Owners of large gardens, and the contractors who look after them, want grass kept short without walking behind a machine or burying a boundary wire. Many of these lawns have banks where a mower with two driven wheels slips. We need an all-wheel-drive robotic lawn mower that finds its way by satellite and camera, mows by day or night in any weather, and returns to its dock to charge.

It works among children, pets, stones and garden furniture. It must notice when it touches something, is lifted or is stopped by hand, and it follows IEC 60335-2-107. One person carries it, and the owner changes the blades.

The existing dock has two sprung jaws, 106 mm apart and 160 mm above the ground. Each grips an upright contact 1.5 mm thick, and together they supply 21 V at 7 A.

The maker is a garden-machinery firm. It and its regular suppliers mould, blow and extrude plastics and rubber, cast, forge, stamp, bend, weld, machine, sinter and coat metals, assemble circuit boards, and buy catalogue components.

| Target | Value |
|---|---|
| Yearly volume | 30,000 |
| Length × width × height | at most 820 × 570 × 290 mm |
| Mass | at most 16 kg |
| Lawn | 10,000 m², mown once a week |
| Cutting width | at least 320 mm |
| Cutting height | adjustable at least from 25 to 90 mm |
| Slope | 30° |
| Supply | 18 V, 120 W mean |
| Run per charge | 1.5 h |
| Blades at rest after a stop | within 2 s |
| Protection | IP55 |
| Carrying load on the handle | 140 N |
| Push against a fixed obstacle | 90 N |

**Design reasoning**

## What the lawn and the bank ask

At 16 kg the mower weighs 157 N, so a 30° bank pulls back with 157 × sin 30° = 79 N. The tyres need a grip of tan 30° = 0.58. If only a front axle with two thirds of the weight drove, they would need 0.58 / 0.67 = 0.87, and more once weight shifts downhill. Every wheel therefore has to pull.

The area sets width and charging. At 0.35 m/s, with 320 mm of fresh grass in each pass, the mower cuts 400 m²/h, or 600 m² in a run of 1.5 h. With about 2 h at the dock, 10,000 m² takes some 58 h, which fits in a week.

## Three wheels on the ground

Four fixed wheels would scrub the turf in every turn. Four wheels with two steered ones need a second fork, hub motor and steering gear. Three wheels all stay on uneven ground without suspension. I put two wheels of 226 mm in front on a 450 mm track, and one driven, steered wheel of 120 mm 405 mm behind them. It turns 95° each way, so the mower can pivot about the middle of its front axle.

A triangle tips sooner than a rectangle. With a third of the weight at the rear, the centre of mass lies 131 mm inside the triangle's side. At 30° it would have to be 131 / tan 30° = 227 mm high to tip. The whole machine is 259 mm high, and battery and motors lie low.

## Two small discs

One 320 mm disc doesn't fit. Between the front basin and the rear wheel's sweep there are about 295 mm. Two discs fit when they are staggered, 171 mm apart across and 87 mm along. Their blade tips run on a radius of 92 mm, so the paths overlap by 14 mm across while the circles stay 7 mm apart. The cut is 171 + 2 × 92.3 = 356 mm.

Each disc has three blades that pivot on shoulder screws and fold back from a stone. At 2,800 rpm a 2.9 g blade pulls outward with 0.0029 × 0.0745 × 293² = 19 N. Guards surround the discs, and combs of skids cross their mouths.

## Height through a small sealed opening

A vertical column would carry the full 82 mm of height travel through the wall between wet deck and dry electronics. I hang the deck on a parallelogram of two links, 144 mm long and 64 mm wide, and lift the lower link 41 mm from its pivot. The sealed rod then moves only 82 × 41 / 144 = 23 mm.

I allow 100 N at the deck for its weight, wet grass and friction, which is 351 N at the rod. A Tr8 × 1.5 screw needs about 0.28 N m for that, and the worm gearmotor gives 0.35 N m. The screw locks itself. The lower link rests in a shoe that slides on the rod, so a bump can raise the deck without moving the screw.

## Traction and steering

Each front wheel has a 40 W brushless motor with a 100:1 planetary gearbox, rated 4.5 N m at the wheel. The rear hub motor gives 1.8 N m. Together they push with 2 × 4.5 / 0.113 + 1.8 / 0.060 = 110 N, against the bank's 79 N and, on top of that, the rolling drag.

The front axle is 12 mm stainless steel in two 6001 bearings. With three times its static 46 N, a third of the finished 14.1 kg, a wheel bends the axle at the outer bearing with 138 N × 30 mm = 4.1 N m, or 24 MPa.

Turning the rear wheel on the spot takes about 46 N × 0.8 × 15 mm = 0.55 N m. The steering gearmotor gives 0.9 N m, and a 19:57 gear pair makes that 2.7 N m at 84°/s. The fork's kingpin turns with a sleeve in two 6805 bearings, 22 mm apart. A 50 N side push at the ground loads the lower one with 50 × 175.5 / 22 = 400 N, far below its static rating of about 2.6 kN.

The kingpin also slides 4 mm in that sleeve. When the tail is lifted, the wheel drops and a magnet leaves its sensor. Lifting the nose alone leaves that wheel loaded, and a tilt limit must lie above the 30° of a bank. Whether a sudden change of tilt can tell such a lift sooner is to be worked out before release; if not, the front wheels need a lift sensor too.

## Feeling a touch

A floating body shell could sense contact from all round, but camera and antenna would move with it. I fix the shell and make the nose a separate bumper on three posts. It slides 12 mm, or swings when a corner is struck, and trips after 3 mm. It then bottoms on the tub's front wall, so a hard push from ahead passes the posts by. At a corner the near post takes it.

Stop button, bumper and kingpin carry magnets that act on sensors inside the sealed tub. These signals need no wire through its wall.

## One dry tub, and the processes

Sealing each board and motor apart would multiply gaskets and connectors. One tub with a lid holds all boards but the keypad's, and the front, steering and lift motors. A 4 mm sponge cord, squeezed by 30 %, closes it under 16 screws.

At 30,000 a year the large shapes suit injection moulds, with draft and even walls:
- Tub, lid and deck are glass-filled polypropylene, 3 mm thick, or 2.5 mm in the deck's guards.
- Shell and skirt are ASA, which stands sunlight; the bumper is polypropylene.
- Links, lift frame, steering housing and handle are glass-filled nylon for stiffness.

Axle housings, fork and blade-motor cups are die-cast aluminium. The cups have fins, because their motors are shut in. Axles, kingpin and push rod are turned stainless steel. Wheel and disc hubs are sintered, blades and charging contacts stamped.

Motors, bearings, seals, camera, antenna, computing modules and the battery are bought. The pack has twenty 18650 cells of 3 Ah, 18 V and 12 Ah.

## Leads

The shell's leads plug into eight sealed sockets on lid and nose, so the tub is closed and leak-tested before the shell arrives. The blade motors' leads have a loop for the lift and pass split grommets. The rear wheel's lead runs through the kingpin's 16 mm bore, where steering only twists it.

## Assembly and service

Drives, steering unit, cutting unit, wheels and shell are built apart. The tub takes the front drives, the steering and the cutting unit, then boards and battery, then the lid. Bumper, shell, skirt, front wheels and discs follow.

The battery comes out downward behind a hatch with six screws. A blade needs one 3 mm key.

## Check against the brief

The model that follows still lacks two things named below: wheel brakes and a sensing skirt. Both hold up its release, and so does the open question of how it notices a lifted nose.

- **Volume:** met by the choice of processes, as 30,000 shots of about a minute take a mould 500 h a year; not costed.
- **Size:** met, 742 × 513 × 259 mm over bumper and antenna cap.
- **Mass:** met as drawn, 14.1 kg. Brakes, wider rear hub and sensing skirt may add 1.9 kg; they are to be weighed.
- **Lawn:** about 58 h a week by calculation; to be tested with real routes and rain.
- **Cutting width:** met, 356 mm.
- **Cutting height:** met, 20 to 102 mm between the lift's end stops.
- **Slope:** 110 N of thrust against the bank's 79 N leaves 31 N for rolling drag, which is to be measured in tall grass; grip on wet grass is to be tested.
- **Supply and run:** 18 V is met. Cells of 2.5 Ah would give 180 Wh / 120 W = 1.5 h and leave no reserve, so the pack has cells of 3 Ah, for 216 Wh / 120 W = 1.8 h at a higher price. Power and run are to be tested.
- **Blade stop:** relays short the motor phases; the 2 s are to be tested.
- **IP55:** to be tested, the keypad on the shell included.
- **IEC 60335-2-107:** to be tested.
- **Handle:** 140 N is 23 N for each of six shell screws if they share it evenly; to be tested, because the tail screws take more.
- **Obstacle:** from ahead, 90 N on 172 × 3 mm of contact is 0.17 MPa. On a corner it puts 90 × 369 / 226 = 147 N on one post. Wall and post are to be tested.
- **Dock:** met, two 1.5 mm contacts 106 mm apart, reaching past 160 mm height.

Some weak spots remain. Standing still on a bank is missed: with no mechanical wheel brake, the mower creeps after a stop. All three wheel motors need a spring-applied brake that current releases. Beside the rear hub's stator only 8 mm are free, so that hub and its fork must grow wider; torque, room and the brakes' current, which counts toward the 120 W, are to be worked out. Only the nose feels a touch; flanks and tail don't, so there the brief's need to notice one is missed. The skirt must hang on springs and trip sensors as the bumper does; it clears the front tyres by only 8 mm, so its travel and its gaps to them and to the shell are to be worked out. The blades end almost 80 mm inside the bumper's side and leave a strip along walls. Stopping from 0.35 m/s in the 9 mm left after the bumper trips takes 0.35² / 0.018 = 6.8 m/s². Wet grass may not give that, and then the bumper bottoms. So the controller slows the mower to 0.2 m/s near anything the camera sees, which costs some mowing time. If the motors brake within 10 ms, 7 mm are left, and stopping takes 0.2² / 0.014 = 2.9 m/s²; that delay, the camera's sight at night and the speed for downhill runs are to be tested.

design.py (build123d, millimetres) builds the pieces and their assembly, and ends with product, the parts list, where each made piece names the folder of its shop programs. Its other words: bodies: what moves as one, the first standing still; joins: how the copies of a body hold; joints: a tree, each at 0 in the pose drawn; after: joints that move first; holds_by: the pair that keeps a setting, or hand, or load; lifted: off the floor for this move; stops: copies that meet at the end of a range; loops: pins that close a linkage; couples: gears, screws, belts and cables; followers: pushed along until they touch; rolls: how it runs on the floor; springs: their two ends; cables: drawn only; order: each copy with the way it comes from, and how far; show: about six seconds of the product at work; along: threaded on before the wire is fixed; yearly: how many are made in a year; spec: the ratings, loads, sizes and flows of such a product; turn: leaves its place by turning; drives: what moves each axis; unit: two parts of one bought reducer or screw. Part 1 of 4:

FILE: design.py
"""Three-wheel all-wheel-drive robotic lawn mower. X forward, Y left, origin on the ground under the front axle."""

import math
from functools import cache
from itertools import accumulate

from build123d import *


SIDES = (-1, 1)
WALL = 3
THIN = 2
DRAFT, PIN_DRAFT = 1, 0.6  # degrees
LONGEST_CORE = 33  # of a housing screw's pilot hole
BIG_SCREW, BIG_PILOT, BIG_CLEAR, BIG_BOSS = 3.9, 3.15, 4.4, 8  # thread-forming screws of the housings
SMALL_SCREW, SMALL_PILOT, SMALL_CLEAR, SMALL_BOSS = 2.9, 2.35, 3.3, 6.2
M3, M3_CLEAR, M4, M4_CLEAR = 3, 3.4, 4, 4.5
MAGNET_SEAT = 8.1  # for a glued disc of 8 x 3
BEARING_GRIP = 0.01  # shafts are k5 in their bearings
DECK_COIL, BUMPER_COIL, STOP_COIL = (9, 1.2), (9, 0.9), (7, 0.6)  # springs: outside and wire

# Front wheels
WHEEL_R = 113
WHEEL_FACE, WHEEL_WIDTH = 248, 46
WHEEL_TURN = 46
RIM_R, TYRE_R, COVER_R, TRIM_R = 99.4, 105, 95.5, 98.2
SPOKES, LUGS = 5, 24
STAR_INNER, STAR_TIP, STAR_DEPTH = 67, (86, 9), 19
POCKET_TOP = [(18, 5), (56, 18), (88, 10)]  # (radius, half width) at the face
POCKET_FLOOR = [(20, 3.4), (54, 10.5), (82, 6)]
POCKET_DEPTH = 22
INSERT = [(21, 2.6), (54, 9.4), (80.6, 5)]
HUB_R, HUB_DEPTH, HUB_CAP_D = 20, 13, 22
HUB_SLEEVE, CAP_LEG = 7.5, 6  # the sleeve behind which the cap's two legs snap, and their width
COVER_SCREW_R = 76
WEB_Z, HUB_END, HUB_HOLE = -25.5, -40, 22  # the core's web and its steel hub, behind the face
HUB_FLANGE, HUB_COLLAR, HUB_SCREW_R, FIRST_RIB = (56, 3), HUB_HOLE - 0.1, 23, 18
RIM_OUTSIDE = [(101.2, -4), (101.6, -27), (101.2, -WHEEL_WIDTH)]

# Shell: its wall in plan from tail to nose, as (x, y) at the lower edge and (x, y) above the roof
SHELL_FOOT, SHELL_HEAD = 108, 268
SHELL_WALL = [
    (-497, 0, -486, 0), (-490, 62, -479, 60), (-470, 110, -461, 106), (-441, 139, -434, 134), (-408, 158, -404, 151), (-365, 168, -364, 160),
    (-290, 170, -290, 161), (-215, 170, -215, 161), (-158, 170, -158, 161), (-118, 184, -118, 175), (-88, 204, -88, 195), (-52, 222, -54, 211),
    (0, 230, -6, 218), (60, 233, 36, 219), (112, 236, 66, 216), (138, 230, 86, 204), (156, 208, 101, 184), (175, 175, 117, 156),
    (197, 128, 139, 114), (214, 68, 159, 60), (221, 0, 167, 0)]
# Shell: its roof across, as x, crown z, then (y, z) of the spine's edge, the valley, the ridge and the outer flank
SHELL_ROOF = [
    (-505, 232, 88, 227, 103, 221, 116, 214, 260, 90),
    (-440, 239, 88, 234, 103, 229, 118, 223, 260, 98),
    (-370, 242, 88, 237, 104, 232, 121, 227, 260, 106),
    (-300, 243, 88, 238, 104, 233, 121, 227, 260, 106),
    (-230, 243, 88, 239, 104, 233, 121, 227, 260, 106),
    (-175, 243, 88, 240, 104, 233, 123, 227, 260, 104),
    (-130, 241, 88, 238, 114, 227, 136, 227, 260, 120),
    (-90, 237, 88, 234, 122, 221, 158, 232, 260, 168),
    (-50, 231, 88, 227, 125, 215, 179, 243, 260, 205),
    (-10, 223, 88, 219, 126, 209, 188, 250, 260, 226),
    (30, 213, 88, 209, 126, 201, 190, 247, 260, 228),
    (65, 203, 88, 199, 126, 192, 190, 233, 260, 220),
    (100, 190, 88, 186, 126, 179, 190, 206, 260, 194),
    (130, 177, 88, 173, 126, 167, 190, 178, 260, 164),
    (160, 165, 88, 161, 126, 156, 190, 149, 260, 132),
    (195, 149, 88, 146, 126, 142, 190, 128, 260, 108),
    (230, 133, 88, 130, 126, 126, 190, 110, 260, 90)]
TAIL_CHAMFER = [(-512, 203), (-490, 222), (-450, 257)]  # (x, z) on the centre line
TAIL_RADIUS, CHAMFER_RADIUS = 260, 200
# Side pods: lower edge in plan, then (inset, z) up the side
POD_EDGE = [(-492, 0), (-487, 62), (-472, 108), (-437, 157), (-382, 195), (-314, 213), (-240, 218), (-170, 218), (-108, 218)]
POD_SIDE = [(0, 108), (3, 137), (52, 177)]
POD_ROOF = [(150, 173), (230, 140)]  # (y, z)
WHEEL_ARCH = [(-117, 137), (-112, 163), (-100, 188), (-79, 211), (-45, 228), (0, 235), (42, 229), (80, 209), (112, 173), (130, 139), (138, 110)]  # (x, z)
ARCH_FEET = (-120, 143)
ARCH_INSIDE = [(-130, 164), (-100, 164), (-55, 196), (150, 196)]

# Console: stop button, keypad and antenna cap in one well
CONSOLE_FLOOR = 227
CAP_X, CAP_R, CAP_TOP_R, CAP_SEAM_R, CAP_TOP, CAP_TILT = -124, 72, 56, 49, 256, 3
CONSOLE = [(-356, 24), (-350, 58), (-338, 81), (-286, 85), (-219, 88), (-165, 48)]
STOP_EDGE = [(-354.6, 24), (-348.6, 57.5), (-337, 79.8), (-287, 83.8), (-285, 57), (-276, 47)]
STOP_LEVELS = [(232, 0, 0, 0), (241, 0.3, 0.3, 0.3), (246, 3, 4, 0.6), (248, 4.5, 20, 1.5), (254, 9, 27, 7)]  # z and insets: rear, side, front
STOP_HINGE, STOP_PIN_D, STOP_ARM_Y, STOP_WEB = (-272, 232), 4, 66, 6.5
STOP_SPRING_AT, STOP_FOOT_X = (-325, 35), -292
STOP_MAGNETS, STOP_STEM_END, STOP_HALL_Z = [(-335, s * 10) for s in SIDES], 223, 207.5  # one over each sensor: 9 mT at rest, 20 pressed, and 13 trips
STOP_STEM, STOP_STEM_HOLE = 11, 13.5
PANEL_EDGE = [(-275, 46.5), (-284, 56.6), (-286, 84), (-219, 87), (-166, 47.5)]
PANEL_TOP = 245
DISPLAY_X, DISPLAY = -230, [(-14, 31), (0, 41), (14, 31)]
KEY_X, KEY_PITCH, KEY_D, SWITCH_HEIGHT, KEY_GAP = -256, 20, 11, 3.5, 0.2
PANEL_SCREWS = [(x, s * y) for x, y in ((-252, 70), (-218, 66)) for s in SIDES]
KEYPAD_X, KEYPAD_SIZE, KEYPAD_Z, KEYPAD_HOLES = -236, (58, 108), 233.8, [(x, y) for x in (-20, 16) for y in (-49, 49)]
KEYPAD_WALL = [(-269, -58.5), (-202.5, -58.5), (-202.5, 58.5), (-223, 58.5), (-223, 80), (-247, 80), (-247, 58.5), (-269, 58.5)]  # round the board and its lead's hole
KEYPAD_GASKET, KEYPAD_CORNER, KEYPAD_GASKET_GAP, KEY_BEAD = (4, 3), 1, 2, 0.8  # width and thickness, squeezed by a third between shell and panel; the mat's bead is pressed flat
MAT_PEGS = [(KEY_X, s * 38.2) for s in SIDES]  # they locate the mat in two holes of the board
CAP_SCREWS = [(CAP_X + 55 * math.cos(math.radians(a)), 55 * math.sin(math.radians(a))) for a in (60, 180, 300)]
RAIN_X, RAIN_SIZE, RAIN_FLOOR, RAIN_PITCH = -432, (23, 31), 233, 10

# Camera pod
POD_FLOOR, POD_SLOPE = 207, 0.22  # its seat: z at x = 0, and the fall forward
CAMERA_BASE = [(-68, 50), (-43, 81), (104, 63)]
CAMERA_SHOULDER = [(-67, 49), (-42, 78), (104, 52)]
CAMERA_TOP = [(-64, 40), (-36, 56), (104, 44)]
CAMERA_HEIGHTS = (235, 241)
CAMERA_MOUTH = [(70, 188), (98, 243)]  # (x, z) of the slanted front edge
CAMERA_WELL_END, CAMERA_GATE_Y = 78, 80.2
CAMERA_DRAIN, CAMERA_DRAINS = (10, 4), [(CAMERA_WELL_END - 3, s * 36) for s in SIDES]  # slots at the foot of the well, under the pod's hood
CAMERA_SCREWS, CAMERA_TOWER = [(-25, -50), (-25, 50), (22, 0)], 222
BEZEL_X, LENS_Z, WINDOW_SIZE, LENS_BASE, BEZEL_SCREW = 62, 218, (92, 27), 58, (27, 198.5)
BEZEL_GROOVE_FOOT, BEZEL_GROOVE_Y, BEZEL_WEDGE = 200, 53, 0.7

# Nose and tail
VENT = [(-80, 123), (-66, 130), (55, 130), (100, 96), (10, 110)]
VENT_FLOOR, VENT_SLOPE = 201.5, 0.19
LAMP = [(68, 126), (73, 134), (128, 137), (160, 139), (180, 145), (194, 156), (204, 169), (205, 146), (190, 128), (176, 123), (74, 122)]  # (y, z)
LAMP_BACK, LAMP_STRIP = 120, (172, 116, 129.5)  # the strip's seat
FIN_Y, FIN_T, FIN_FOOT = 53, 1.5, 136
FIN = [(162, 160), (183, 168), (190, 166), (197, 149)]  # (x, z) of its edge
FIN_POCKET = (6, 1)  # half width and depth of the dish round each fin
FIN_SCREW = (174, 12)  # x, and how far beside the fin
FIN_KNEE, FIN_FOOT_END, FIN_TOE, FIN_CORNER = FIN_FOOT + 2 * FIN_T, 186, 18, 2
NOSE_NOTCH, HUMP_PLAY = (68, 122), 4.5  # half width, top; the bumper's hump swings so far to each side in it
HANDLE = [(58, 144), (82, 168), (82, 196), (63, 211)]  # (y, z)
HANDLE_BACK = [(46, 166), (64, 178), (70, 194), (56, 208)]
HANDLE_BACK_X = -452
HANDLE_BAR = [(67, 178), (76, 185), (76, 194), (60, 206)]
BAR_FRONT, BAR_SCREW = -475, (42, 193)  # x; (y, z)
BAR_PADS, BAR_PAD_TOP = (-42, -22, 22, 42), 207.15  # they bear on the pocket's roof when the mower is carried
HANDLE_EAR = (-456, 85, 190)
TAIL_FIELDS, TAIL_FIELD, TAIL_FIELD_Z = 7, (22, 16), 125  # seats of the warning signs: count, pitch and height, level
SHELL_SCREWS = [(x, s * y) for x, y in ((108, 135), (-202, 180), (-318, 179)) for s in SIDES]
KEYPAD_WAY, ANTENNA_WAY, CAMERA_WAY = (-235, 68), (-124, -40), (0, 24)  # where the leads pass the roof
LEAD_HOLE = 16  # their plugs pass it
SKIRT_SCREWS = [(x, s * y) for x, y in ((-136, 206), (-230, 206), (-332, 197), (-412, 163)) for s in SIDES]

# Skirt
SKIRT_EDGE = [(-514, 0), (-505, 68), (-482, 120), (-446, 165), (-397, 203), (-335, 232), (-250, 248), (-170, 251), (-100, 251)]
SKIRT_FOOT, SKIRT_BAND, SKIRT_SHOULDER, SKIRT_WALL = 58, 91, 102, 2.6
SKIRT_CORNER, TOE_TOP = [(-161, 254), (-122, 221)], 72
TAB = [(47, 63), (72, 91)]  # (y, z) of the tail tab's slanted edge
COMB_END = [(-352, 91), (-342, 87), (-305, 58)]  # (x, z)
COMB_RIBS, COMB_SPAN, COMB_SET_BACK = 11, (94, 290), 11  # count a side; along the edge from the centre line
COMB_PROUD = 1.5  # each rib runs on over the band, and fades out at the shoulder
TAB_SEAT, TAB_SEAT_DEPTH = [(44, 62), (68, 99)], 0.2  # (y, z) of the rating plate's seat

# Bumper
BUMPER_EDGE = [(226.5, 0), (222, 70), (207, 135), (188, 190), (170, 230), (154, 249), (130, 256.5)]
BUMPER_FOOT, BUMPER_CORNER_FOOT, BUMPER_SHOULDER, BUMPER_TOP, BUMPER_END = 76, 64, 101, 107, 139
BUMPER_TRAVEL, BUMPER_WALL_Y = 12, 190
BUMPER_PIVOT, BUMPER_REST, BUMPER_POST_D = (142, 113), (178, 0), 7  # struck on one side, it swings about the far post; the middle post only carries it
BUMPER_POSTS = [(BUMPER_PIVOT[0], s * BUMPER_PIVOT[1]) for s in SIDES] + [BUMPER_REST]
BUMPER_SLOTS, BUMPER_WASHER = (7.8, 7.8, 11.4), (4.3, 15, 1.25)
BUMPER_SPRING_Y, BUMPER_SPRING_Z, BUMPER_SPRING_END = 20, BUMPER_TOP + BUMPER_COIL[0] / 2 + 0.2, 150
BUMPER_MAGNET, BUMPER_BAR, BAR_HOLES, TONGUE_HALF = (135, 76), (10, 30, 5), 16, 128  # 7 mT at the sensors at rest, 10 after 3 mm, which trips

# Tub and lid
TUB_EDGE = [(118, 92), (52, 158), (-50, 158), (-64, 146), (-335, 146), (-385, 118), (-443, 58)]
TUB_RADIUS = 14
TUB_FLOOR, TUB_SHELF, TUB_PARTING, TUB_RIM = 62, 140, 143, 156
BASIN_BACK = -47
DECK_ROOM, DECK_ROOF = [(0, 127), (-300, 127), (-340, 70)], 188
BAY, BAY_TOP = (-26, 78, 42), 140
BATTERY = (102, 82, 73.2)  # 5S4P pack of 18650 cells
BATTERY_PAD, BATTERY_PLUG = (76, 70, 4), (9, 12)
HATCH_SCREWS = [(x, s * 53) for x in (-12, 64) for s in SIDES] + [(BAY[0] - 11, 0), (BAY[1] + 11, 0)]
GASKET, GASKET_GAP, GASKET_HOLE = 1.5, 1.2, 8.6  # bosses beside each gasket take the screws' force
SPONGE_CORD, SPONGE_GROOVE, SQUEEZE = 3, 3.4, 0.3  # the cords of hatch and lift frame; every cord is squeezed by so much
BAY_CORNER, HATCH_CORNER, PAD_CORNER, FLANGE_CORNER, FRAME_CORNER, OPENING_CORNER = 4, 8, 4, 8, 12, 3
SEAL_CORD, SEAL_LINE = 4, -1.5
LID_SCREWS = [(x, s * y) for x, y in ((127.5, 55), (88, 135.5), (50, 170), (-82, 155.5), (-180, 155.5), (-285, 155.5), (-365, 140.5), (-431, 84)) for s in SIDES]
LID_ROOF = [(-85, 218), (-50, 207), (60, 182.5), (125, 166)]  # (x, z)
LID_BEVEL = [(102, 218), (150, 189)]  # (y, z)
LID_HOOD, LID_HOOD_HALF = [(-6, 196.5), (42, 192.4), (86, 182.6), (90, 170)], 88  # (x, z): room for the plugs of the driver board's front row
LID_WAYS = {"keypad": (-372, 62), "camera": (-400, 62), "antenna": (-372, -62), "rain": (-400, -62)}
GROMMET_HOLE, BREATHER_HOLE = 16, 10  # a motor's Micro-Fit plug, 15.3 across its corners, passes the first
PANEL_THREAD, PANEL_HOLE, PANEL_NUT = 10, 10.2, (13, 3)  # M10 x 1
SOCKET_THREAD, SOCKET_TAIL, LEAD_PLUG = 11.5, 8, (13, 11.5)
BATTERY_WAY, BREATHER_AT = (67, 0), (-365, -85)
BLADE_WAYS = [(-250, -96), (-160, 104)]
NOSE_WAYS, NOSE_WAY_Z = [-72, -36, 36, 72], 128
BOARD, BOARD_CORNER, BOARD_HOLE, TALL_POST, SOCKET_AXIS = 1.6, 2, 3.2, 16, 3.8
DRIVER_AT, DRIVER_SIZE = (6, 0, 150), (88, 210)
DRIVER_HOLES = [(x, y) for x in (-24, 36) for y in (-34, 34)] + [(36, -98), (36, 98), (-36, -98), (-36, 98)]
DRIVER_SOCKETS = {"battery": (31, 0), "charge": (31, -18), "lamps": (33, 18), "right bumper": (33, -50), "left bumper": (33, 50), "right wheel": (33, -74), "left wheel": (33, 74),
                  "right disc": (-35, -78), "left disc": (-35, 78), "rear wheel": (-35, 52), "steering": (-35, 28), "lift": (-35, -26), "link": (-35, 2)}
MAIN_SOCKETS = {"link": (50, 24), "radio": (50, -25), "vision": (26, 55), "keypad": (-9, 55), "stop": (-50, 0), "steering angle": (-50, -26), "wheel drop": (-50, 26), "rain": (-24, -55)}
PLUG_HEIGHTS = {"battery": 20, "charge": 17, **dict.fromkeys(("right wheel", "left wheel", "rear wheel", "right disc", "left disc"), 18)}  # mated, on the driver board; the others have 8
SOCKET_HEIGHT = 10.2  # of the tallest
MAIN_AT, MAIN_SIZE = (-226, 0, 197), (100, 110)
MAIN_HOLES = [(x, y) for x in (-45, 45) for y in (-50, 50)]
HALL_SIZE, HALL_HOLES, HALL_SENSORS = (30, 32), [(-11, -12), (11, -12)], [(-10, 12), (10, 12)]
BUMPER_HALL = (97.5, 107)  # x, z
MODULE_SIZE, MODULE_EARS = (56, 40, 11), 33
MODULES_AT = [(-110, 76, 197), (-110, -76, 197)]  # vision computer; positioning and radio module

# Front drives, drawn along Z from the axle housing's inner face
PAD_Y = 170
DRIVE_Y = PAD_Y + GASKET_GAP
DRIVE_HOLE, DRIVE_FLANGE, DRIVE_SCREW_AT = 59, 76, 30
GEARBOX_D, GEARBOX_LENGTH, MOTOR_LENGTH, GEARBOX_SCREW_R, GEARBOX_PILOT, DRIVE_RATIO = 42, 52, 56, 25, 24, 100
AXLE_BEARING = (12, 28, 8)  # 6001
AXLE_BEARINGS_Z, HOUSING_LENGTH, HOUSING_FLANGE, HOUSING_D = (4, 20), 36, 4, 35
BORE_GROOVE, BORE_LEAD_IN, SPACER_BORE = (29.4, 1.3), 0.6, 24  # DIN 472 ring of 28
GEARBOX_BOSS, GEARBOX_THREAD, GEARBOX_DRILL = 12, 7.5, 10  # blind, so that no water follows the screws
SPACER_D, SPACER_LENGTH = AXLE_BEARING[1] - 0.2, AXLE_BEARINGS_Z[1] - AXLE_BEARINGS_Z[0] - AXLE_BEARING[2]
INNER_SPACER = (13, 16)  # tube: bore and outside
AXLE_LAND, AXLE_HEX, INNER_HEX = 17, 14, 10
AXLE_GROOVE, AXLE_THREAD, INNER_HEX_END = (11.5, 1.1), 16, 1.5  # DIN 471 ring of 12; depth of the M6
AXLE_START, AXLE_SHOULDER = -9, WHEEL_FACE + HUB_END - DRIVE_Y
AXLE_END = AXLE_SHOULDER + WEB_Z - HUB_END - 0.3

# Rear wheel and steering
STEER_X, REAR_R, STEER_RANGE = -405, 60, 95
HUB_MOTOR = (102, 40)
FORK_INSIDE, FORK_LEG, FORK_PAD, FORK_CROWN, HUB_AXLE_END = 29, 4, 11, (131, 135), 49
KINGPIN_BEARING = (25, 37, 7)  # 6805
KINGPIN_BEARINGS_Z, KINGPIN_TOP, WHEEL_DROP = (150, 172), 199.5, 4  # off the ground, the wheel drops and takes its magnet from a Hall board
KINGPIN_D, KINGPIN_SEAL = 20, (28, 38, 5)
KINGPIN_PLAY, FLATS_PLAY = 0.2, 0.1  # the nylon sleeve closes in its bearings and with damp, and the kingpin must still drop by its weight
SLEEVE_LEAD_IN, FLATS_LEAD_IN = 0.5, 1  # chamfers that lead the kingpin into the sleeve, and on between the gear's flats
KINGPIN_FLANGE, KINGPIN_LAND, KINGPIN_SPIGOT, KINGPIN_BORE, KINGPIN_FLATS, FORK_SCREW_R = 44, KINGPIN_SEAL[0], 20, 16, 18.4, 17.5
KINGPIN_FLANGE_T, KINGPIN_GROOVE = 4.5, (19, 1.3)  # DIN 471 ring of 20
KINGPIN_SPACER, KINGPIN_SPACER_LENGTH = (26, 28), KINGPIN_BEARINGS_Z[1] - KINGPIN_BEARINGS_Z[0] - KINGPIN_BEARING[2]  # tube: bore and outside
STEER_PLATE, STEER_PLAN = 179, [(-25, -48), (20, -48), (55, -33), (55, 38), (-25, 38)]
STEER_BARREL, STEER_BARREL_FOOT, STEER_PILOT = 42, 146.5, 4.5
GEAR_MODULE, GEAR_TEETH, PINION_TEETH, GEAR_Z = 1, 57, 19, (183.5, 190.5)
PINION_BORE = (6.06, 2.53)  # bonded on a D-shaft of 6 x 5.5, whose flat takes the torque
KINGPIN_SEAT, GEAR_SLEEVE = KINGPIN_BEARING[1] - 0.04, KINGPIN_BEARING[0] + 0.04  # nylon grips a ring only if it is this tight
RING_MAGNET, DROP_MAGNET = (28, 38, 3), (20, 28, 3)  # the angle's two sensors lie just outside the first ring, where its field is strongest
GEAR_POCKET, MAGNET_WALL = 46, 1.4
KINGPIN_CLIP_Z = GEAR_Z[1] + WHEEL_DROP
STEER_STOP_R, STEER_STOP_D, STEER_STOP_ANGLE = 22.5, 4, 69  # pegs that meet just past the range, and spare the wheel's lead
PINION_X = GEAR_MODULE * (GEAR_TEETH + PINION_TEETH) / 2
STEER_LEGS, STEER_HALL, DROP_HALL = [(-15, -25), (-15, 25), (11, 32), (45, -27)], (0, -31, 192.5), (0, 20, 202)
WORM_BOX, WORM_SCREWS = (46, 32, 22), [(x, y) for x in (9, -24) for y in (-9, 9)]

# Cutting deck, drawn with the blades at z = 0
CUT_HEIGHT, CUT_RANGE = 60, (20, 102)
DISCS = [(-158, -85.5), (-245, 85.5)]
GUARD_R, GUARD_FOOT, DECK_Z, DECK_BRIDGE = 99.5, -6, 20, (-238, -165, -24, 24)
GUARD_MOUTH = (158, 3)  # half width and height of the way in and out for the grass; beside it the guards reach below the blades
SKID_PITCH, SKID_T, SKID_R, SKID_RAMP = 25, 3, 96.8, 10  # a comb across each mouth meets the ground before the blades and their screws do
DISC_R, BLADE_PIVOT, BLADES = 78, 66, 3
BLADE, BLADE_HOLE_AT, BLADE_HOLE, BLADE_BEVEL, BLADE_CORNER = (35, 18, 0.7), 9, 5.8, 20, 1
BLADE_THREAD, BLADE_SHOULDER, BLADE_HEAD, BLADE_KEY = 6, (5.5, 1.3), (9.5, 2.8), (3, 1.9)  # the pivot screw: lengths, and (size, depth)
DISC_UNDER, DISC_HUB_Z, DISC_SCREW_R, DISC_HOLE = 1.2, 8, 14.5, 13
BLADE_BOSS = (10, 5, 7)  # outside, hole and height
HUB_WASHER, INSERT_RELIEF = (4.3, 12, 1.6), 1.6  # DIN 7349 M4; the blade inserts' counterbore
DISC_HUB, DISC_HUB_STEP, DISC_HUB_BORE = (40, 16), 5, (8.04, 3.02)  # the bore takes a D-shaft of 8 x 7
BLADE_MOTOR, BLADE_MOTOR_SCREW_R, CUP_SCREW_R, CUP_SEAT, CUP_TOP = (54, 42), 19, 42, 24.5, 70
MOTOR_SEAL, CUP_SEAL = (47, 2), (61, 2)  # O-rings: bore and cord
CUP_FINS, CUP_FIN_R, HEAT_PAD = 12, 39, (22, 52, 2.5)  # pad and fins shed the motor's 11 W at 40 K
SHAFT_COLLAR = (12, 2.3)  # the hub's seat

# Lift
LINK, LINK_HALF, LINK_DEPTH, LINK_EYE, LINK_RIB = 144, 32, 12, 8, 2.4
LINK_WINDOW, LINK_EAR = (18, 70, 14), (22, 37.5)  # for the push rod: from, to and half width; a spring's hole: from the eye, and from the middle
FRAME_PIN_X, FRAME_PINS_Z, DECK_PINS_Z, PIN_D = -60, (134, 168), (40, 74), 6
LINK_ANGLE = math.degrees(math.asin((FRAME_PINS_Z[0] - CUT_HEIGHT - DECK_PINS_Z[0]) / LINK))
DECK_PIN_X = FRAME_PIN_X - LINK * math.cos(math.radians(LINK_ANGLE))
CHEEK_Y, CHEEK_T = LINK_HALF + 0.2, 4  # inner face and thickness at the root
LEVER, PEG_D, PEG_END = 41, 6, 8.4  # two pegs of the lower link run in the shoe's groove
SHOE_D, SHOE_CORE, SHOE_FLANGE, SHOE_GROOVE = 26, 16, 2, PEG_D + 0.2  # the shoe rests on the washer at the rod's end, and slides up the rod when a bump lifts the deck
SHOE_HEIGHT = SHOE_GROOVE + 2 * SHOE_FLANGE
LIFT_SCREW_X, LIFT_LEAD, LIFT_NUT, NUT_SUNK = -98, 1.5, (11, 8), 2
NUT_GRIP = 0.04  # pressed into the rod before the screw; at the bore's upper limit it still holds twice the peak force
LIFT_RANGE = [(h - CUT_HEIGHT) * LEVER / LINK for h in CUT_RANGE]
ROD_D, ROD_HEAD, ROD_BORE, ROD_THREAD, SHOE_WASHER = 12, (18, 16, 14), (8.5, 36), 9, (5.3, 20, 1.5)  # the head: round, across flats, high; an M5 holds the washer
FLUTE_AT, FLUTE_D, FLUTE_BLEND = (LIFT_SCREW_X + DECK_PIN_X - FRAME_PIN_X + LINK, 0), SHOE_WASHER[1] + 3, 4  # in the right guard, which passes the washer when the deck floats up
FRAME_PLATE, FRAME_OPENING = (-175, -50, 54), (-164, -78, 19)
FRAME_TOP = DECK_ROOF - GASKET_GAP
PEG_X, PEG_Z = FRAME_PIN_X - LEVER * math.cos(math.radians(LINK_ANGLE)), FRAME_PINS_Z[0] - LEVER * math.sin(math.radians(LINK_ANGLE))
ROD_END, SHOE_FLOAT = PEG_Z - SHOE_HEIGHT / 2, LIFT_RANGE[1] + 0.2
ROD_TOP = FRAME_TOP - LIFT_RANGE[1]
SLEEVE_D, SLEEVE_MOUTH, ROD_SEAL = 23, ROD_END + SHOE_HEIGHT + SHOE_FLOAT, (12, 18, 4)  # screw and nut stay on the dry side of this seal
FRAME_SCREWS, FRAME_RIBS = [(x, s * 42) for x in (-157, -112, -67) for s in SIDES], (-112, -84)
ARM_FOOT, ARM_WALL_X, ARM_MAGNET_X = (-237, -185), -210, -230
ARM_SCREWS = [(x, s * 24) for x in (-219, -192) for s in SIDES]


# ---------------------------------------------------------------- shapes that many pieces use

def lean(height, degrees=DRAFT):
    return abs(height) * math.tan(math.radians(degrees))


def polar(r, degrees):
    return r * math.cos(math.radians(degrees)), r * math.sin(math.radians(degrees))


def both(half):
    """A whole outline from its half on +Y."""
    return [*half, *((x, -y) for x, y in reversed(half) if y)]


def across(half):
    """A whole outline from its half on +U."""
    return [*half, *((-u, v) for u, v in reversed(half) if u)]


def lifted(points, z):
    return [(x, y, z) for x, y in points]


def box(x0, x1, y0, y1):
    return [(x0, y0), (x1, y0), (x1, y1), (x0, y1)]


def grown(points, by):
    """A polygon with its sides moved outward."""
    way = math.copysign(1, sum(a[0] * b[1] - a[1] * b[0] for a, b in zip(points, points[1:] + points[:1])))
    out = []
    for a, b, c in zip(points[-1:] + points, points, points[1:] + points[:1]):
        m, n = (Vector(q[1] - p[1], p[0] - q[0]).normalized() * way for p, q in ((a, b), (b, c)))
        step = (m + n) * (by / (1 + m.dot(n)))
        out.append((b[0] + step.X, b[1] + step.Y))
    return out


def outline(points, z, radius=0):
    wire = Wire.make_polygon([(*p, z(*p) if callable(z) else z) for p in points])
    return wire.fillet_2d(radius, wire.vertices()) if radius > 0 else wire


def skin(wires):
    return Solid.make_loft(list(wires), ruled=True)


def block(points, z0, z1, draft=DRAFT, radius=0, grow=0, at=Plane.XY):
    """A prism that has the outline at z0 and narrows toward z1 by the draft."""
    steps = ((z0, grow), (z1, grow - math.copysign(lean(z1 - z0, draft), draft)))
    return at * skin(outline(grown(points, g), z, radius and max(radius + g, 0.2)) for z, g in steps)


def post(x, y, z0, z1, d, draft=0.0, at=Plane.XY):
    """A round post of diameter d at z0 that widens toward z1 by the draft."""
    plane = Plane((x, y, z0), x_dir=(1, 0, 0), z_dir=(0, 0, z1 - z0))
    end = d / 2 + math.copysign(lean(z1 - z0, draft), draft)
    return at * (Solid.make_cone(d / 2, end, abs(z1 - z0), plane) if draft else Solid.make_cylinder(d / 2, abs(z1 - z0), plane))


def cored(x, y, mouth, end, d, at=Plane.XY):
    """The hole that a core pin leaves: it narrows from its mouth."""
    return post(x, y, mouth, end, d, -PIN_DRAFT, at)


def boss(x, y, tip, root, d=BIG_BOSS, hole=BIG_PILOT, at=Plane.XY):
    return post(x, y, tip, root, d, 0.7, at) - cored(x, y, tip, root, hole, at)


def rib(a, b, tip, root, thick=1.6, at=Plane.XY):
    side = Vector(a[1] - b[1], b[0] - a[0]).normalized() * (thick / 2)
    return block([(p[0] + s * side.X, p[1] + s * side.Y) for p, s in ((a, 1), (a, -1), (b, -1), (b, 1))], tip, root, -0.7, at=at)


def wall_round(points, tip, root, thick, radius=0):
    """A rib that runs all round an outline."""
    return block(points, tip, root, -0.7, radius, thick / 2) - block(points, tip, root, 0.7, radius, -thick / 2)


def spun(profile, at=Plane.XY):
    """A solid of revolution about Z from (r, z) points."""
    return at * Solid.revolve(Face(Wire.make_polygon([(r, 0, z) for r, z in profile])), 360, Axis.Z)


def ring(bore, outside, z0, z1):
    return spun(box(bore / 2, outside / 2, z0, z1))


def slot(length, width, z, grow=0):
    """The outline of a slot along X."""
    a, r = (length - width) / 2, width / 2 + grow
    return Wire([Edge.make_line((-a, -r, z), (a, -r, z)), Edge.make_three_point_arc((a, -r, z), (a + r, 0, z), (a, r, z)),
                 Edge.make_line((a, r, z), (-a, r, z)), Edge.make_three_point_arc((-a, r, z), (-a - r, 0, z), (-a, -r, z))])


def oval(length, width, z0, z1, draft=DRAFT, grow=0):
    return skin([slot(length, width, z0, grow), slot(length, width, z1, grow - math.copysign(lean(z1 - z0, draft), draft))])


def spans(points):
    return [0, *accumulate(math.dist(a, b) for a, b in zip(points, points[1:]))]


def moved_in(points, by, closed=False):
    """The points of a smooth curve, which runs clockwise, moved inward."""
    out = []
    for k, p in enumerate(points):
        a, c = (points[k - 1], points[(k + 1) % len(points)]) if closed else (points[max(k - 1, 0)], points[min(k + 1, len(points) - 1)])
        way = sum((v.normalized() for v in (Vector(p) - Vector(a), Vector(c) - Vector(p)) if v.length), Vector()).normalized()
        inset = by[k] if isinstance(by, list) else by
        out.append((p[0] + way.Y * inset, p[1] - way.X * inset))
    return out


def bow(half, inset, z, like=None):
    """A smooth U through a half outline that starts on the centre line, closed by a straight line."""
    whole = lambda h: [*((x, -y) for x, y in reversed(h[1:])), *h][::1 if h[0][0] < 0 else -1]
    points = [(*p, z) for p in moved_in(whole(half), inset)]
    return Wire([Edge.make_spline(points, parameters=spans(whole(like or half))), Edge.make_line(points[-1], points[0])])


def sloped(height, slope):
    return lambda x, y: height - slope * x


def side_view(points, y0, y1, radius=0):
    """A profile of (x, z) points drawn out along Y."""
    return Solid.extrude(Plane.XZ * Face(outline(points, -y0, radius)), (0, y1 - y0, 0))


def end_view(points, x0, x1, radius=0):
    """A profile of (y, z) points drawn out along X."""
    return Solid.extrude(Plane.YZ * Face(outline(points, x0, radius)), (x1 - x0, 0, 0))


def flipped(shape):
    return shape.mirror(Plane.XZ)


# ---------------------------------------------------------------- shell and what it carries

@cache
def shell_wall(inset):
    """The upright faces of the shell: tail, flanks, arches and nose."""
    foot, head = (both([row[k:k + 2] for row in SHELL_WALL]) for k in (0, 2))
    steep = [inset * math.hypot(1, math.dist(a, b) / (SHELL_HEAD - SHELL_FOOT)) for a, b in zip(foot, head)]
    foot_in, head_in = moved_in(foot, steep, True), moved_in(head, steep, True)
    below = [(a[0] + (a[0] - b[0]) / 16, a[1] + (a[1] - b[1]) / 16) for a, b in zip(foot_in, head_in)]
    levels = ((below, SHELL_FOOT - (SHELL_HEAD - SHELL_FOOT) / 16), (head_in, SHELL_HEAD))
    return skin(Wire([Edge.make_spline([(*p, z) for p in points], periodic=True, parameters=spans(foot + foot[:1]))]) for points, z in levels)


@cache
def shell_roof(inset):
    """All that lies under the roof: a crowned spine, and a valley, ridge and flank on each side."""
    lines = []
    for k, (x, crown, *rest) in enumerate(SHELL_ROOF):
        a, b = SHELL_ROOF[max(k - 1, 0)], SHELL_ROOF[min(k + 1, len(SHELL_ROOF) - 1)]
        points = [(0, crown), *zip(rest[::2], rest[1::2])]
        slopes = [0, *((q[1] - p[1]) / (q[0] - p[0]) for p, q in zip(points, points[1:]))]
        line = []
        for i, (y, z) in enumerate(points):
            fall = (b[1 + 2 * i] - a[1 + 2 * i]) / (b[0] - a[0])
            m, n = (Vector(-s, 1).normalized() for s in (slopes[i], slopes[min(i + 1, 4)] if i else 0))
            step = (m + n) * (-inset / (1 + m.dot(n)))
            line.append((y + step.X, z + step.Y * math.hypot(1, fall)))
        lines.append((x, line))
    sections = []
    for x, (crown, *half) in lines:
        left, right = ([(x, s * y, z) for y, z in (*half, (half[-1][0], 60))] for s in (1, -1))
        sections.append(Wire([Edge.make_spline([right[0], (x, *crown), left[0]]), *Wire.make_polygon([*left, *reversed(right)], close=False).edges()]))
    return Solid.make_loft(sections)


def tail_chamfer(inset):
    """The bevel between the tail's wall and the roof: all that lies behind and above a cone."""
    centre = TAIL_CHAMFER[1][0] + CHAMFER_RADIUS
    edge = [(centre - x, z - inset * 1.4) for x, z in (TAIL_CHAMFER[0], TAIL_CHAMFER[-1])]
    corner = [(centre, *edge[0]), (centre, *edge[1]), (centre, edge[0][0], edge[1][1])]
    profile = Face(Wire.make_polygon([(c - r, 0, z) for c, r, z in corner])).rotate(Axis((centre, 0, 0), (0, 0, 1)), -50)
    return Solid.revolve(profile, 100, Axis((centre, 0, 0), (0, 0, 1)))


def side_pods(inset):
    (_, foot), (step, shoulder), (far, top) = POD_SIDE
    levels = [(inset - step * 8 / (shoulder - foot), foot - 8), (step + inset * 0.95, shoulder - inset * 0.45), (far + inset * 0.95, top - inset * 0.45)]
    roof = [(y, z - inset * 1.08) for y, z in POD_ROOF]
    return skin(bow(POD_EDGE, *level) for level in levels) & end_view(across([(roof[1][0], 90), *reversed(roof)]), -520, -90)


@cache
def wheel_arches():
    rear, front = ARCH_FEET
    lip = Edge.make_spline([(x, 0, z) for x, z in WHEEL_ARCH])
    feet = Wire.make_polygon([lip @ 1, (front, 0, 40), (rear, 0, 40), lip @ 0], close=False)
    left = Solid.extrude(Face(Wire([lip, *feet.edges()])), (0, 320, 0)) & block([*ARCH_INSIDE, (150, 310), (-130, 310)], 30, 240, 0)
    return [left, flipped(left)]


def shell_wells(inset):
    """The sunk seats of console, camera pod, rain sensor and the two scoops on the bonnet."""
    console = [block(both(CONSOLE), CONSOLE_FLOOR - inset, 260, -1.5, grow=inset), post(CAP_X, 0, CONSOLE_FLOOR - inset, 260, 2 * (CAP_R + 0.5 + inset), 1.5)]
    (x0, y0), (x1, y1) = CAMERA_BASE[1:]
    seat = both([*CAMERA_BASE[:2], (CAMERA_WELL_END, y0 + (y1 - y0) * (CAMERA_WELL_END - x0) / (x1 - x0))])
    wells = [(seat, POD_FLOOR, POD_SLOPE, 0.4), *(([(x, s * y) for x, y in VENT], VENT_FLOOR, VENT_SLOPE, 0) for s in SIDES)]
    slanted = [skin(outline(grown(plan, gap + inset + up / 30), sloped(z - inset + up, slope)) for up in (0, 24)) for plan, z, slope, gap in wells]
    rain = Pos(RAIN_X, 0) * Rot(Z=90) * oval(*reversed(RAIN_SIZE), RAIN_FLOOR - inset, 245, -2, inset)
    return [*console, *slanted, rain]


@cache
def shell_form(inset):
    """The shell as a full body, or the room that lies so far inside its face."""
    with BuildPart() as form:
        add(shell_wall(inset) & shell_roof(inset))
        add(tail_chamfer(inset), mode=Mode.SUBTRACT)
        add(side_pods(inset))
        add(shell_wells(inset), mode=Mode.SUBTRACT)
    return form.part


def lamp_window(side, grow=0, foot=0):
    return block([(side * y, max(z, foot)) for y, z in LAMP], LAMP_BACK, 300, -0.6, grow=grow - 0.5, at=Plane.YZ)


def handle_window():
    return block(across(HANDLE), -468, -600, -1, 8, at=Plane.YZ)


def nose_notch():
    y, z = NOSE_NOTCH
    return end_view(across([(y + 14, z - 28), (y - 6, z)]), 195, 320)


def hinge_cradle(side, z0, z1):
    x, z = STOP_HINGE
    y = side * (STOP_ARM_Y + 5)
    return block(box(x - 4.6, x + 4.6, y - 1.7, y + 1.7), z0, z1, -1) - post(x, z, -y - 3, -y + 3, STOP_PIN_D + 0.4, at=Plane.XZ)


@cache
def tail_fields():
    """Shallow seats for the warning signs under the handle."""
    pitch, height = TAIL_FIELD
    fields = [box((k - TAIL_FIELDS / 2) * pitch + 1.5, (k + 1 - TAIL_FIELDS / 2) * pitch - 1.5, TAIL_FIELD_Z - height / 2, TAIL_FIELD_Z + height / 2) for k in range(TAIL_FIELDS)]
    return [block(f, -478, -505, -1.5, at=Plane.YZ) - tail_face(1) for f in fields]


@cache
def fin_pockets():
    """A shallow dish round each charging fin."""
    half, depth = FIN_POCKET
    return [block(box(FIN[0][0] - 4, FIN[-1][0] + 2, s * FIN_Y - half, s * FIN_Y + half), 140, 170, -2, 3) - shell_roof(depth) for s in SIDES]


def shell_holes(ways=(KEYPAD_WAY, ANTENNA_WAY, CAMERA_WAY)):
    holes = [post(x, y, CAMERA_TOWER - WALL, 190, 8.2, 1) + post(x, y, 210, CAMERA_TOWER + 1, BIG_CLEAR) for x, y in CAMERA_SCREWS]
    holes += [post(x, y, 220, CONSOLE_FLOOR + 1, d) for d, screws in ((BIG_CLEAR, CAP_SCREWS), (SMALL_CLEAR, PANEL_SCREWS)) for x, y in screws]
    holes += [post(x, y, 195, CONSOLE_FLOOR + 1, LEAD_HOLE) for x, y in ways]  # for the leads
    holes += [Pos(RAIN_X, 0) * Rot(Z=90) * oval(RAIN_PITCH + 6, 6, 225, 235, 0), *(post(x, y, 220, 230, STOP_STEM_HOLE) for x, y in STOP_MAGNETS)]  # the stems' holes also drain the console
    holes += [Pos(x, y) * Rot(Z=90) * oval(*CAMERA_DRAIN, POD_FLOOR - POD_SLOPE * x - 2 * WALL, POD_FLOOR - POD_SLOPE * x + 1, 2) for x, y in CAMERA_DRAINS]
    return holes + [block(box(FIN[0][0] - 0.4, FIN[-1][0] + 0.4, s * FIN_Y - 1, s * FIN_Y + 1), 140, 170, 0) for s in SIDES]


def shell_room():
    """The room under the shell, with the bosses that hang into it."""
    with BuildPart() as room:
        add(shell_form(WALL))
        hung = [boss(x, y, TUB_PARTING, 186) for x, y in SHELL_SCREWS]  # to the tub
        hung += [boss(x, y, SHELL_FOOT, 152) for x, y in SKIRT_SCREWS]
        x, y, z = HANDLE_EAR
        hung += [post(x, s * y, z + WALL, 240, BIG_BOSS - 1, 0.7) - cored(x, s * y, z + WALL, z + WALL + LONGEST_CORE, BIG_PILOT) for s in SIDES]
        hung += [boss(FIN_SCREW[0], s * FIN_Y + FIN_SCREW[1], FIN_FOOT + FIN_T, 165, SMALL_BOSS, SMALL_PILOT) for s in SIDES]
        add(hung, mode=Mode.SUBTRACT)
    return room.part


def shell_body():
    """The full body, with what stands in its wells."""
    with BuildPart() as body:
        add(shell_form(0))
        add(fin_pockets(), mode=Mode.SUBTRACT)
        risers = [post(x, y, CAMERA_TOWER, POD_FLOOR - POD_SLOPE * x - 2.5, 13, 1) for x, y in CAMERA_SCREWS]
        risers += [hinge_cradle(s, STOP_HINGE[1], CONSOLE_FLOOR - 1) for s in SIDES]
        risers.append(rib((KEY_X, -1.5 * KEY_PITCH), (KEY_X, 1.5 * KEY_PITCH), KEYPAD_Z, CONSOLE_FLOOR - 1))  # it backs the keypad's board under the keys
        add(risers + [post(STOP_SPRING_AT[0], s * STOP_SPRING_AT[1], CONSOLE_FLOOR + 4, CONSOLE_FLOOR - 1, 3.6, 2) for s in SIDES])
    return body.part


def make_shell():
    with BuildPart() as shell:
        add(shell_body())
        add(shell_holes() + tail_fields(), mode=Mode.SUBTRACT)
        add(shell_room(), mode=Mode.SUBTRACT)
        split(bisect_by=Plane.XY.offset(SHELL_FOOT))
        add([*wheel_arches(), nose_notch(), handle_window(), *(lamp_window(s) for s in SIDES)], mode=Mode.SUBTRACT)
    return shell.part


def skirt_form(inset):
    flare = lean(SKIRT_SHOULDER - SKIRT_FOOT + 8)
    ledge = [(x + 3 * (k > 0) - 4 * (k == 0), y) for k, (x, y) in enumerate(POD_EDGE[:-1])] + [(SKIRT_EDGE[-1][0], POD_EDGE[-1][1])]
    (x0, y0), (x1, y1) = SKIRT_CORNER
    with BuildPart() as form:
        add(skin([bow(SKIRT_EDGE, inset - flare, SKIRT_FOOT - 8), bow(SKIRT_EDGE, inset, SKIRT_SHOULDER - inset * 0.8), bow(ledge, inset * 0.2 - 3, SHELL_FOOT - inset, SKIRT_EDGE)]))
        corner = [(x0 - (x1 - x0) / 3, y0 - (y1 - y0) / 3), (x1 + 4, y1 - 3), (-80, y1 - 3), (-80, y0 + 11)]
        add([block([(x, s * y) for x, y in corner], TOE_TOP - inset, 115, -2, grow=inset) for s in SIDES], mode=Mode.SUBTRACT)
    return form.part


def comb_notch():
    """The outer wall is cut away round the tail, except for the tab in the middle."""
    (y0, z0), (y1, z1) = TAB
    (xa, za), (xb, zb) = COMB_END[-2:]
    left = side_view([(-560, SKIRT_BAND), *COMB_END[:-1], (2 * xb - xa, 2 * zb - za), (-560, 2 * zb - za)], 0, 300, 6)
    left -= end_view([(-30, z0), (y0, z0), (2 * y1 - y0, 2 * z1 - z0), (-30, 2 * z1 - z0)], -570, -400, 12)
    return [left, flipped(left)]


def skirt_mouth():
    return side_view([(ARCH_FEET[0] + 1.5, 50), (ARCH_FEET[0] - 1, 115), (0, 115), (0, 50)], -300, 300)


def tab_seat():
    return block(across(TAB_SEAT), -480, -520, 0, 4, at=Plane.YZ) - skirt_form(TAB_SEAT_DEPTH)


def make_skirt():
    edge = Edge.make_spline([(x, y, 0) for x, y in [*((x, -y) for x, y in reversed(SKIRT_EDGE[1:])), *SKIRT_EDGE]])
    ribs, noses = [], []
    for k in range(COMB_RIBS):
        along = (COMB_SPAN[0] + k * (COMB_SPAN[1] - COMB_SPAN[0]) / (COMB_RIBS - 1)) / edge.length
        for u in (0.5 - along, 0.5 + along):
            at = Plane(edge @ u, x_dir=edge % u, z_dir=(0, 0, 1))
            levels = ((SKIRT_FOOT + 1, 1.4, 6.5), (SKIRT_BAND, 1.8, -COMB_PROUD))
            ribs.append(at * skin(outline(box(-t, t, -COMB_SET_BACK - 1.5, -inset), z) for z, t, inset in ((SKIRT_BAND, 1.8, 1.6), (SHELL_FOOT, 2.1, 1.2))))
            noses.append(at * skin(outline(box(-t, t, -COMB_SET_BACK - 1.5, -inset), z) for z, t, inset in levels))
            noses.append(at * skin(outline(box(-t, t, -1.4, -inset), z) for z, t, inset in (levels[-1], (SKIRT_SHOULDER - 1, 1.2, 0.4))))
    with BuildPart() as back:
        add(skin(bow(SKIRT_EDGE, COMB_SET_BACK + g, z) for g, z in ((0.6, SKIRT_FOOT + 3), (0, SHELL_FOOT - 1))))
        add(skin(bow(SKIRT_EDGE, COMB_SET_BACK + g, z) for g, z in ((2.3, SKIRT_FOOT + 2), (3, SHELL_FOOT))), mode=Mode.SUBTRACT)
        add(side_view([(COMB_END[-1][0] - 4, 50), (COMB_END[-1][0], 115), (0, 115), (0, 50)], -300, 300), mode=Mode.SUBTRACT)
        add(ribs)
    with BuildPart() as skirt:
        add(skirt_form(0))
        add([skirt_form(SKIRT_WALL), tab_seat()], mode=Mode.SUBTRACT)
        add(comb_notch(), mode=Mode.SUBTRACT)
        add(back.part & skirt_form(1))
        add(noses)
        split(bisect_by=Plane.XY.offset(SKIRT_FOOT))
        add(skin(bow([*POD_EDGE[:-1], (-90, POD_EDGE[-1][1])], g, z) for g, z in ((19, 100), (20, 115))), mode=Mode.SUBTRACT)
        add(skirt_mouth(), mode=Mode.SUBTRACT)
        with Locations(*lifted(SKIRT_SCREWS, 112)):
            Hole(BIG_CLEAR / 2, 12)
    return skirt.part

def stop_form(inset):
    edge, wires = both(STOP_EDGE), []
    x0, x1, wide = STOP_EDGE[0][0], STOP_EDGE[-1][0], max(y for x, y in STOP_EDGE)
    for k, (z, rear, side, front) in enumerate(STOP_LEVELS):
        points = [(x + rear * (x1 - x) / (x1 - x0) - front * (x - x0) / (x1 - x0), y * (1 - side / wide)) for x, y in edge]
        wires.append(outline(grown(points, -inset), z - inset * (0.5, 0.3, 0.8, 0.8, 1)[k], 4))
    return skin(wires)


def make_stop_button():
    (x, z), top = STOP_HINGE, STOP_LEVELS[-1][0] - 1
    with BuildPart() as button:
        add(stop_form(0))
        add(stop_form(THIN), mode=Mode.SUBTRACT)
        for s in SIDES:  # arms with trunnions and a heel that stops the button's rise
            y = s * STOP_ARM_Y
            with BuildSketch(Plane.XY.offset(z)):
                Polygon(*box(STOP_EDGE[3][0] - 0.5, x + 12, y - 2.9, y + 2.9), align=None)
            extrude(amount=3, taper=DRAFT)
            add(rib((STOP_EDGE[3][0], y), (x + 11.5, y), z + STOP_WEB, z + 1, 2.8))
            add(post(x, z, -y, -y - s * 8, STOP_PIN_D, at=Plane.XZ))
            with BuildSketch(Plane.XY.offset(z + 1)):
                Polygon(*box(x + 8.5, x + 11.5, y - 2, y + 2), align=None)
            extrude(amount=CONSOLE_FLOOR - z - 1, taper=DRAFT)
            add(boss(STOP_SPRING_AT[0], s * STOP_SPRING_AT[1], top - 7, top, 11.4, 8.4))
            landing = CONSOLE_FLOOR + (z - CONSOLE_FLOOR) * (x - STOP_FOOT_X) / (x - STOP_EDGE[0][0])
            add(rib((STOP_FOOT_X, y), (STOP_EDGE[3][0], y), landing + 0.1, STOP_LEVELS[2][0] + 0.5, 1.4))  # a foot that lands with the rear edge and spares the arm
        add([post(*at, STOP_STEM_END, top, STOP_STEM, 1) - cored(*at, STOP_STEM_END, top, 7) for at in STOP_MAGNETS])
        with BuildSketch(Plane.XY.offset(STOP_STEM_END)), Locations(*STOP_MAGNETS):
            Circle(MAGNET_SEAT / 2)
        extrude(amount=3, mode=Mode.SUBTRACT)
    return button.part


def panel_form(inset):
    with BuildPart() as form:
        add(block(both(PANEL_EDGE), CONSOLE_FLOOR - inset, 250, grow=-inset))
        add(end_view(across([(95, 220), (95, PANEL_TOP - 7.5 - inset), (46, PANEL_TOP - inset)]), -300, -150), mode=Mode.INTERSECT)
        add(post(CAP_X, 0, 220, 255, 2 * (CAP_R + 0.4 + inset), 1), mode=Mode.SUBTRACT)
    return form.part


def keys():
    return [(KEY_X, (k - 1.5) * KEY_PITCH) for k in range(4)]


def display():
    return both([(DISPLAY_X + x, y) for x, y in DISPLAY])


def panel_notches():
    return [end_view([(s * STOP_ARM_Y + y, z) for y, z in across([(4.4, 220), (3.8, STOP_HINGE[1] + STOP_WEB + 1)])], -292, -280) for s in SIDES]


def make_keypad_panel():
    under = PANEL_TOP - THIN
    with BuildPart() as room:
        add(panel_form(THIN))
        add([boss(x, y, CONSOLE_FLOOR, PANEL_TOP, SMALL_BOSS, SMALL_PILOT) for x, y in PANEL_SCREWS], mode=Mode.SUBTRACT)
        add([boss(KEYPAD_X + x, y, KEYPAD_Z + BOARD, PANEL_TOP, SMALL_BOSS, SMALL_PILOT) for x, y in KEYPAD_HOLES], mode=Mode.SUBTRACT)
        add([hinge_cradle(s, STOP_HINGE[1] + 0.1, PANEL_TOP) for s in SIDES], mode=Mode.SUBTRACT)
        add(wall_round(KEYPAD_WALL, CONSOLE_FLOOR + KEYPAD_GASKET_GAP, PANEL_TOP, 1.2), mode=Mode.SUBTRACT)  # it stands on the gasket
    with BuildPart() as panel:
        add(panel_form(0))
        add([room.part, *panel_notches()], mode=Mode.SUBTRACT)
        with BuildSketch(Plane.XY.offset(under - 1)):
            Polygon(*display(), align=None)
            fillet(vertices(), 3)
        extrude(amount=PANEL_TOP + 2 - under, mode=Mode.SUBTRACT)
        with Locations(*lifted(keys(), PANEL_TOP + 1)):
            Hole((KEY_D + 0.6) / 2, PANEL_TOP + 2 - under)
    return panel.part


def make_keypad_gasket():
    width, thick = KEYPAD_GASKET
    with BuildPart() as gasket:
        with BuildSketch():
            add(Face(outline(grown(KEYPAD_WALL, width / 2), 0, KEYPAD_CORNER)))
            add(Face(outline(grown(KEYPAD_WALL, -width / 2), 0, KEYPAD_CORNER)), mode=Mode.SUBTRACT)
        extrude(amount=thick, dir=(0, 0, 1))
    return gasket.part


def make_display_lens():
    under = PANEL_TOP - THIN
    with BuildPart() as lens:
        add(block(display(), under, PANEL_TOP, 1, 3, -0.15))
        add(block(display(), under, under - 1.2, 1, 3, 2))
    return lens.part


def make_key_mat():
    under = PANEL_TOP - THIN
    with BuildPart() as mat:
        with BuildSketch(Plane.XY.offset(under)):
            Polygon(*box(KEY_X - 8, KEY_X + 8, -2 * KEY_PITCH, 2 * KEY_PITCH), align=None)
            fillet(vertices(), 3)
        extrude(amount=-1, taper=1)
        add([post(x, y, PANEL_TOP + 0.6, under - 0.5, KEY_D - 0.2, 2) for x, y in keys()])
        add([post(x, y, KEYPAD_Z + BOARD + SWITCH_HEIGHT + KEY_GAP, under - 0.5, 3.5, 2) for x, y in keys()])  # stems on the switches
        add([post(x, y, KEYPAD_Z, under - 0.5, BOARD_HOLE - 0.1, 0.6) for x, y in MAT_PEGS])
        rim = box(KEY_X - 7, KEY_X + 7, 1 - 2 * KEY_PITCH, 2 * KEY_PITCH - 1)
        add([wall_round(rim, KEYPAD_Z + BOARD, under - 0.5, 1.4, 2), wall_round(rim, under + KEY_BEAD, under - 0.5, 0.8, 2)])  # the board presses rim and bead against the panel
    return mat.part


def cap_form(inset):
    circle = lambda r, z, tilt: Wire.make_circle(r, Plane((CAP_X, 0, z)).rotated((0, tilt, 0)))
    return skin([circle(CAP_R - inset, CONSOLE_FLOOR - inset, 0), circle(CAP_R - 0.8 - inset, CAP_TOP - 7.5 - inset * 0.6, CAP_TILT),
                 circle(CAP_TOP_R - inset * 0.2, CAP_TOP - inset, CAP_TILT)])


def make_antenna_cap():
    with BuildPart() as room:
        add(cap_form(2.5))
        add([boss(x, y, CONSOLE_FLOOR, CAP_TOP + 5) for x, y in CAP_SCREWS], mode=Mode.SUBTRACT)
    with BuildPart() as cap:
        add(cap_form(0))
        _, rim, crown = sorted((edge for edge in cap.edges() if edge.is_closed), key=lambda edge: edge.bounding_box().center().Z)
        fillet(crown, 25)
        fillet(cap.edges().sort_by_distance(rim @ 0.5)[0], 2)
        add(Location(Plane((CAP_X, 0, CAP_TOP)).rotated((0, CAP_TILT, 0))) * spun([(CAP_SEAM_R - 0.9, 0.5), (CAP_SEAM_R + 0.9, 0.5), (CAP_SEAM_R + 0.5, -0.5), (CAP_SEAM_R - 0.5, -0.5)]), mode=Mode.SUBTRACT)
        add(room.part, mode=Mode.SUBTRACT)
    return cap.part


def camera_form(inset):
    shoulder, top = CAMERA_HEIGHTS
    plans = [grown(both(p), -inset * k) for p, k in ((CAMERA_BASE, 1), (CAMERA_SHOULDER, 0.95), (CAMERA_TOP, 0.3))]
    plans = [[(max(x, 104) if x > 90 else x, y) for x, y in plan] for plan in plans]
    heights = (sloped(POD_FLOOR - inset / 2, POD_SLOPE), shoulder - inset * 0.7, top - inset)
    return skin(outline(p, z) for p, z in zip(plans, heights)) - post(CAP_X, 0, 210, 250, 2 * (CAP_R + 0.8 + inset), 1)


def camera_mouth():
    (x0, z0), (x1, z1) = CAMERA_MOUTH
    return side_view([(x0 - (x1 - x0) / 2, z0 - (z1 - z0) / 2), (x1, z1), (160, z1), (160, z0 - (z1 - z0) / 2)], -100, 100)


def make_camera_pod():
    top = CAMERA_HEIGHTS[1]
    with BuildPart() as room:
        add(camera_form(2.2))
        add([boss(x, y, CAMERA_TOWER, top + 2) for x, y in CAMERA_SCREWS], mode=Mode.SUBTRACT)
        grooves = [rib((x, s * BEZEL_GROOVE_Y), (x, s * 75), BEZEL_GROOVE_FOOT, top + 2, 2 * BEZEL_WEDGE) for x in (BEZEL_X - 2 * BEZEL_WEDGE, BEZEL_X + THIN + 2 * BEZEL_WEDGE) for s in SIDES]  # for the bezel
        add(grooves, mode=Mode.SUBTRACT)
    with BuildPart() as pod:
        add(camera_form(0))
        fillet(pod.edges().filter_by(lambda edge: edge.length > 100 and edge.center().Z > CAMERA_TOWER and abs(edge.center().Y) > 1), 5)
        add([room.part, camera_mouth()], mode=Mode.SUBTRACT)
        add([end_view([(s * CAMERA_GATE_Y, 214), (s * (CAMERA_GATE_Y - lean(16)), 230), (s * 90, 230), (s * 90, 214)], -60, -20) for s in SIDES], mode=Mode.SUBTRACT)  # flats for the gate
    return pod.part


def make_camera_bezel():
    """Drawn on its back: X across the mower, Y up, Z forward."""
    foot, (shoulder, top) = POD_FLOOR - POD_SLOPE * BEZEL_X + 0.2, CAMERA_HEIGHTS
    length, height = WINDOW_SIZE
    with BuildPart() as bezel:
        with BuildSketch():
            Polygon(*across([(65.5, foot), (56.9, shoulder - 2), (45.8, top - 2.5)]), align=None)
        extrude(amount=THIN, taper=DRAFT)
        foot_pad, head = BEZEL_WEDGE - 0.03, shoulder - 5
        head_pad = foot_pad - lean(head - BEZEL_GROOVE_FOOT, 0.7)
        wedge = [(BEZEL_GROOVE_FOOT, -foot_pad), (head, -head_pad), (head, THIN + head_pad), (BEZEL_GROOVE_FOOT, THIN + foot_pad)]
        add([end_view(wedge, s * (BEZEL_GROOVE_Y + 0.5), s * (BEZEL_GROOVE_Y + 4)) for s in SIDES])  # wedges that fill the pod's grooves and are bonded there
        add(Pos(0, LENS_Z) * oval(length, height, THIN, 9, 3, 2.6))
        add(Pos(0, LENS_Z) * oval(length, height, 7, 10, 0, 0.1), mode=Mode.SUBTRACT)
        add(Pos(0, LENS_Z) * oval(length, height, 7, -1, -1, -1.5), mode=Mode.SUBTRACT)
        with Locations(*((s * BEZEL_SCREW[0], BEZEL_SCREW[1], THIN) for s in SIDES)):
            Hole(M3_CLEAR / 2, THIN)
    return bezel.part


def make_rain_sensor():
    top = 5
    with BuildPart() as holder:
        add(Rot(Z=90) * oval(*reversed(RAIN_SIZE), 0, top, 3, -0.2))
        add(Rot(Z=90) * oval(*reversed(RAIN_SIZE), 0, top - THIN, 3, -2.4), mode=Mode.SUBTRACT)
        add([post(0, s * RAIN_PITCH / 2, 0, top - 1, 6.6, 1) for s in SIDES])
        add([post(0, s * RAIN_PITCH / 2, 0, top, 4.08) for s in SIDES], mode=Mode.SUBTRACT)
    return holder.part


def lamp_ribs():
    x, y, z = LAMP_STRIP
    return [rib((y + s * 16, z - 3.5), (y + s * 16, z + 3.5), x, x + 33, at=Plane.YZ) for s in SIDES]


@cache
def make_left_lamp_lens():
    with BuildPart() as lens:
        add(lamp_window(1, -0.03, LAMP[-1][1] + 0.3) & shell_wall(1))  # its lower edge leaves room for the gate's mark
        add(shell_wall(3.4), mode=Mode.SUBTRACT)
        add([r & shell_wall(2) for r in lamp_ribs()])  # seat of the lamp strip
    return lens.part


def make_right_lamp_lens():
    with BuildPart() as lens:
        add(mirror(make_left_lamp_lens(), Plane.XZ, mode=Mode.PRIVATE))
    return lens.part


def tail_face(inset):
    """The tail's wall round the handle, as a cone."""
    (foot, _, head, _), height = SHELL_WALL[0], SHELL_HEAD - SHELL_FOOT
    r = TAIL_RADIUS - inset
    return Pos(foot + TAIL_RADIUS, 0, SHELL_FOOT) * Solid.make_cone(r, r + foot - head, height)
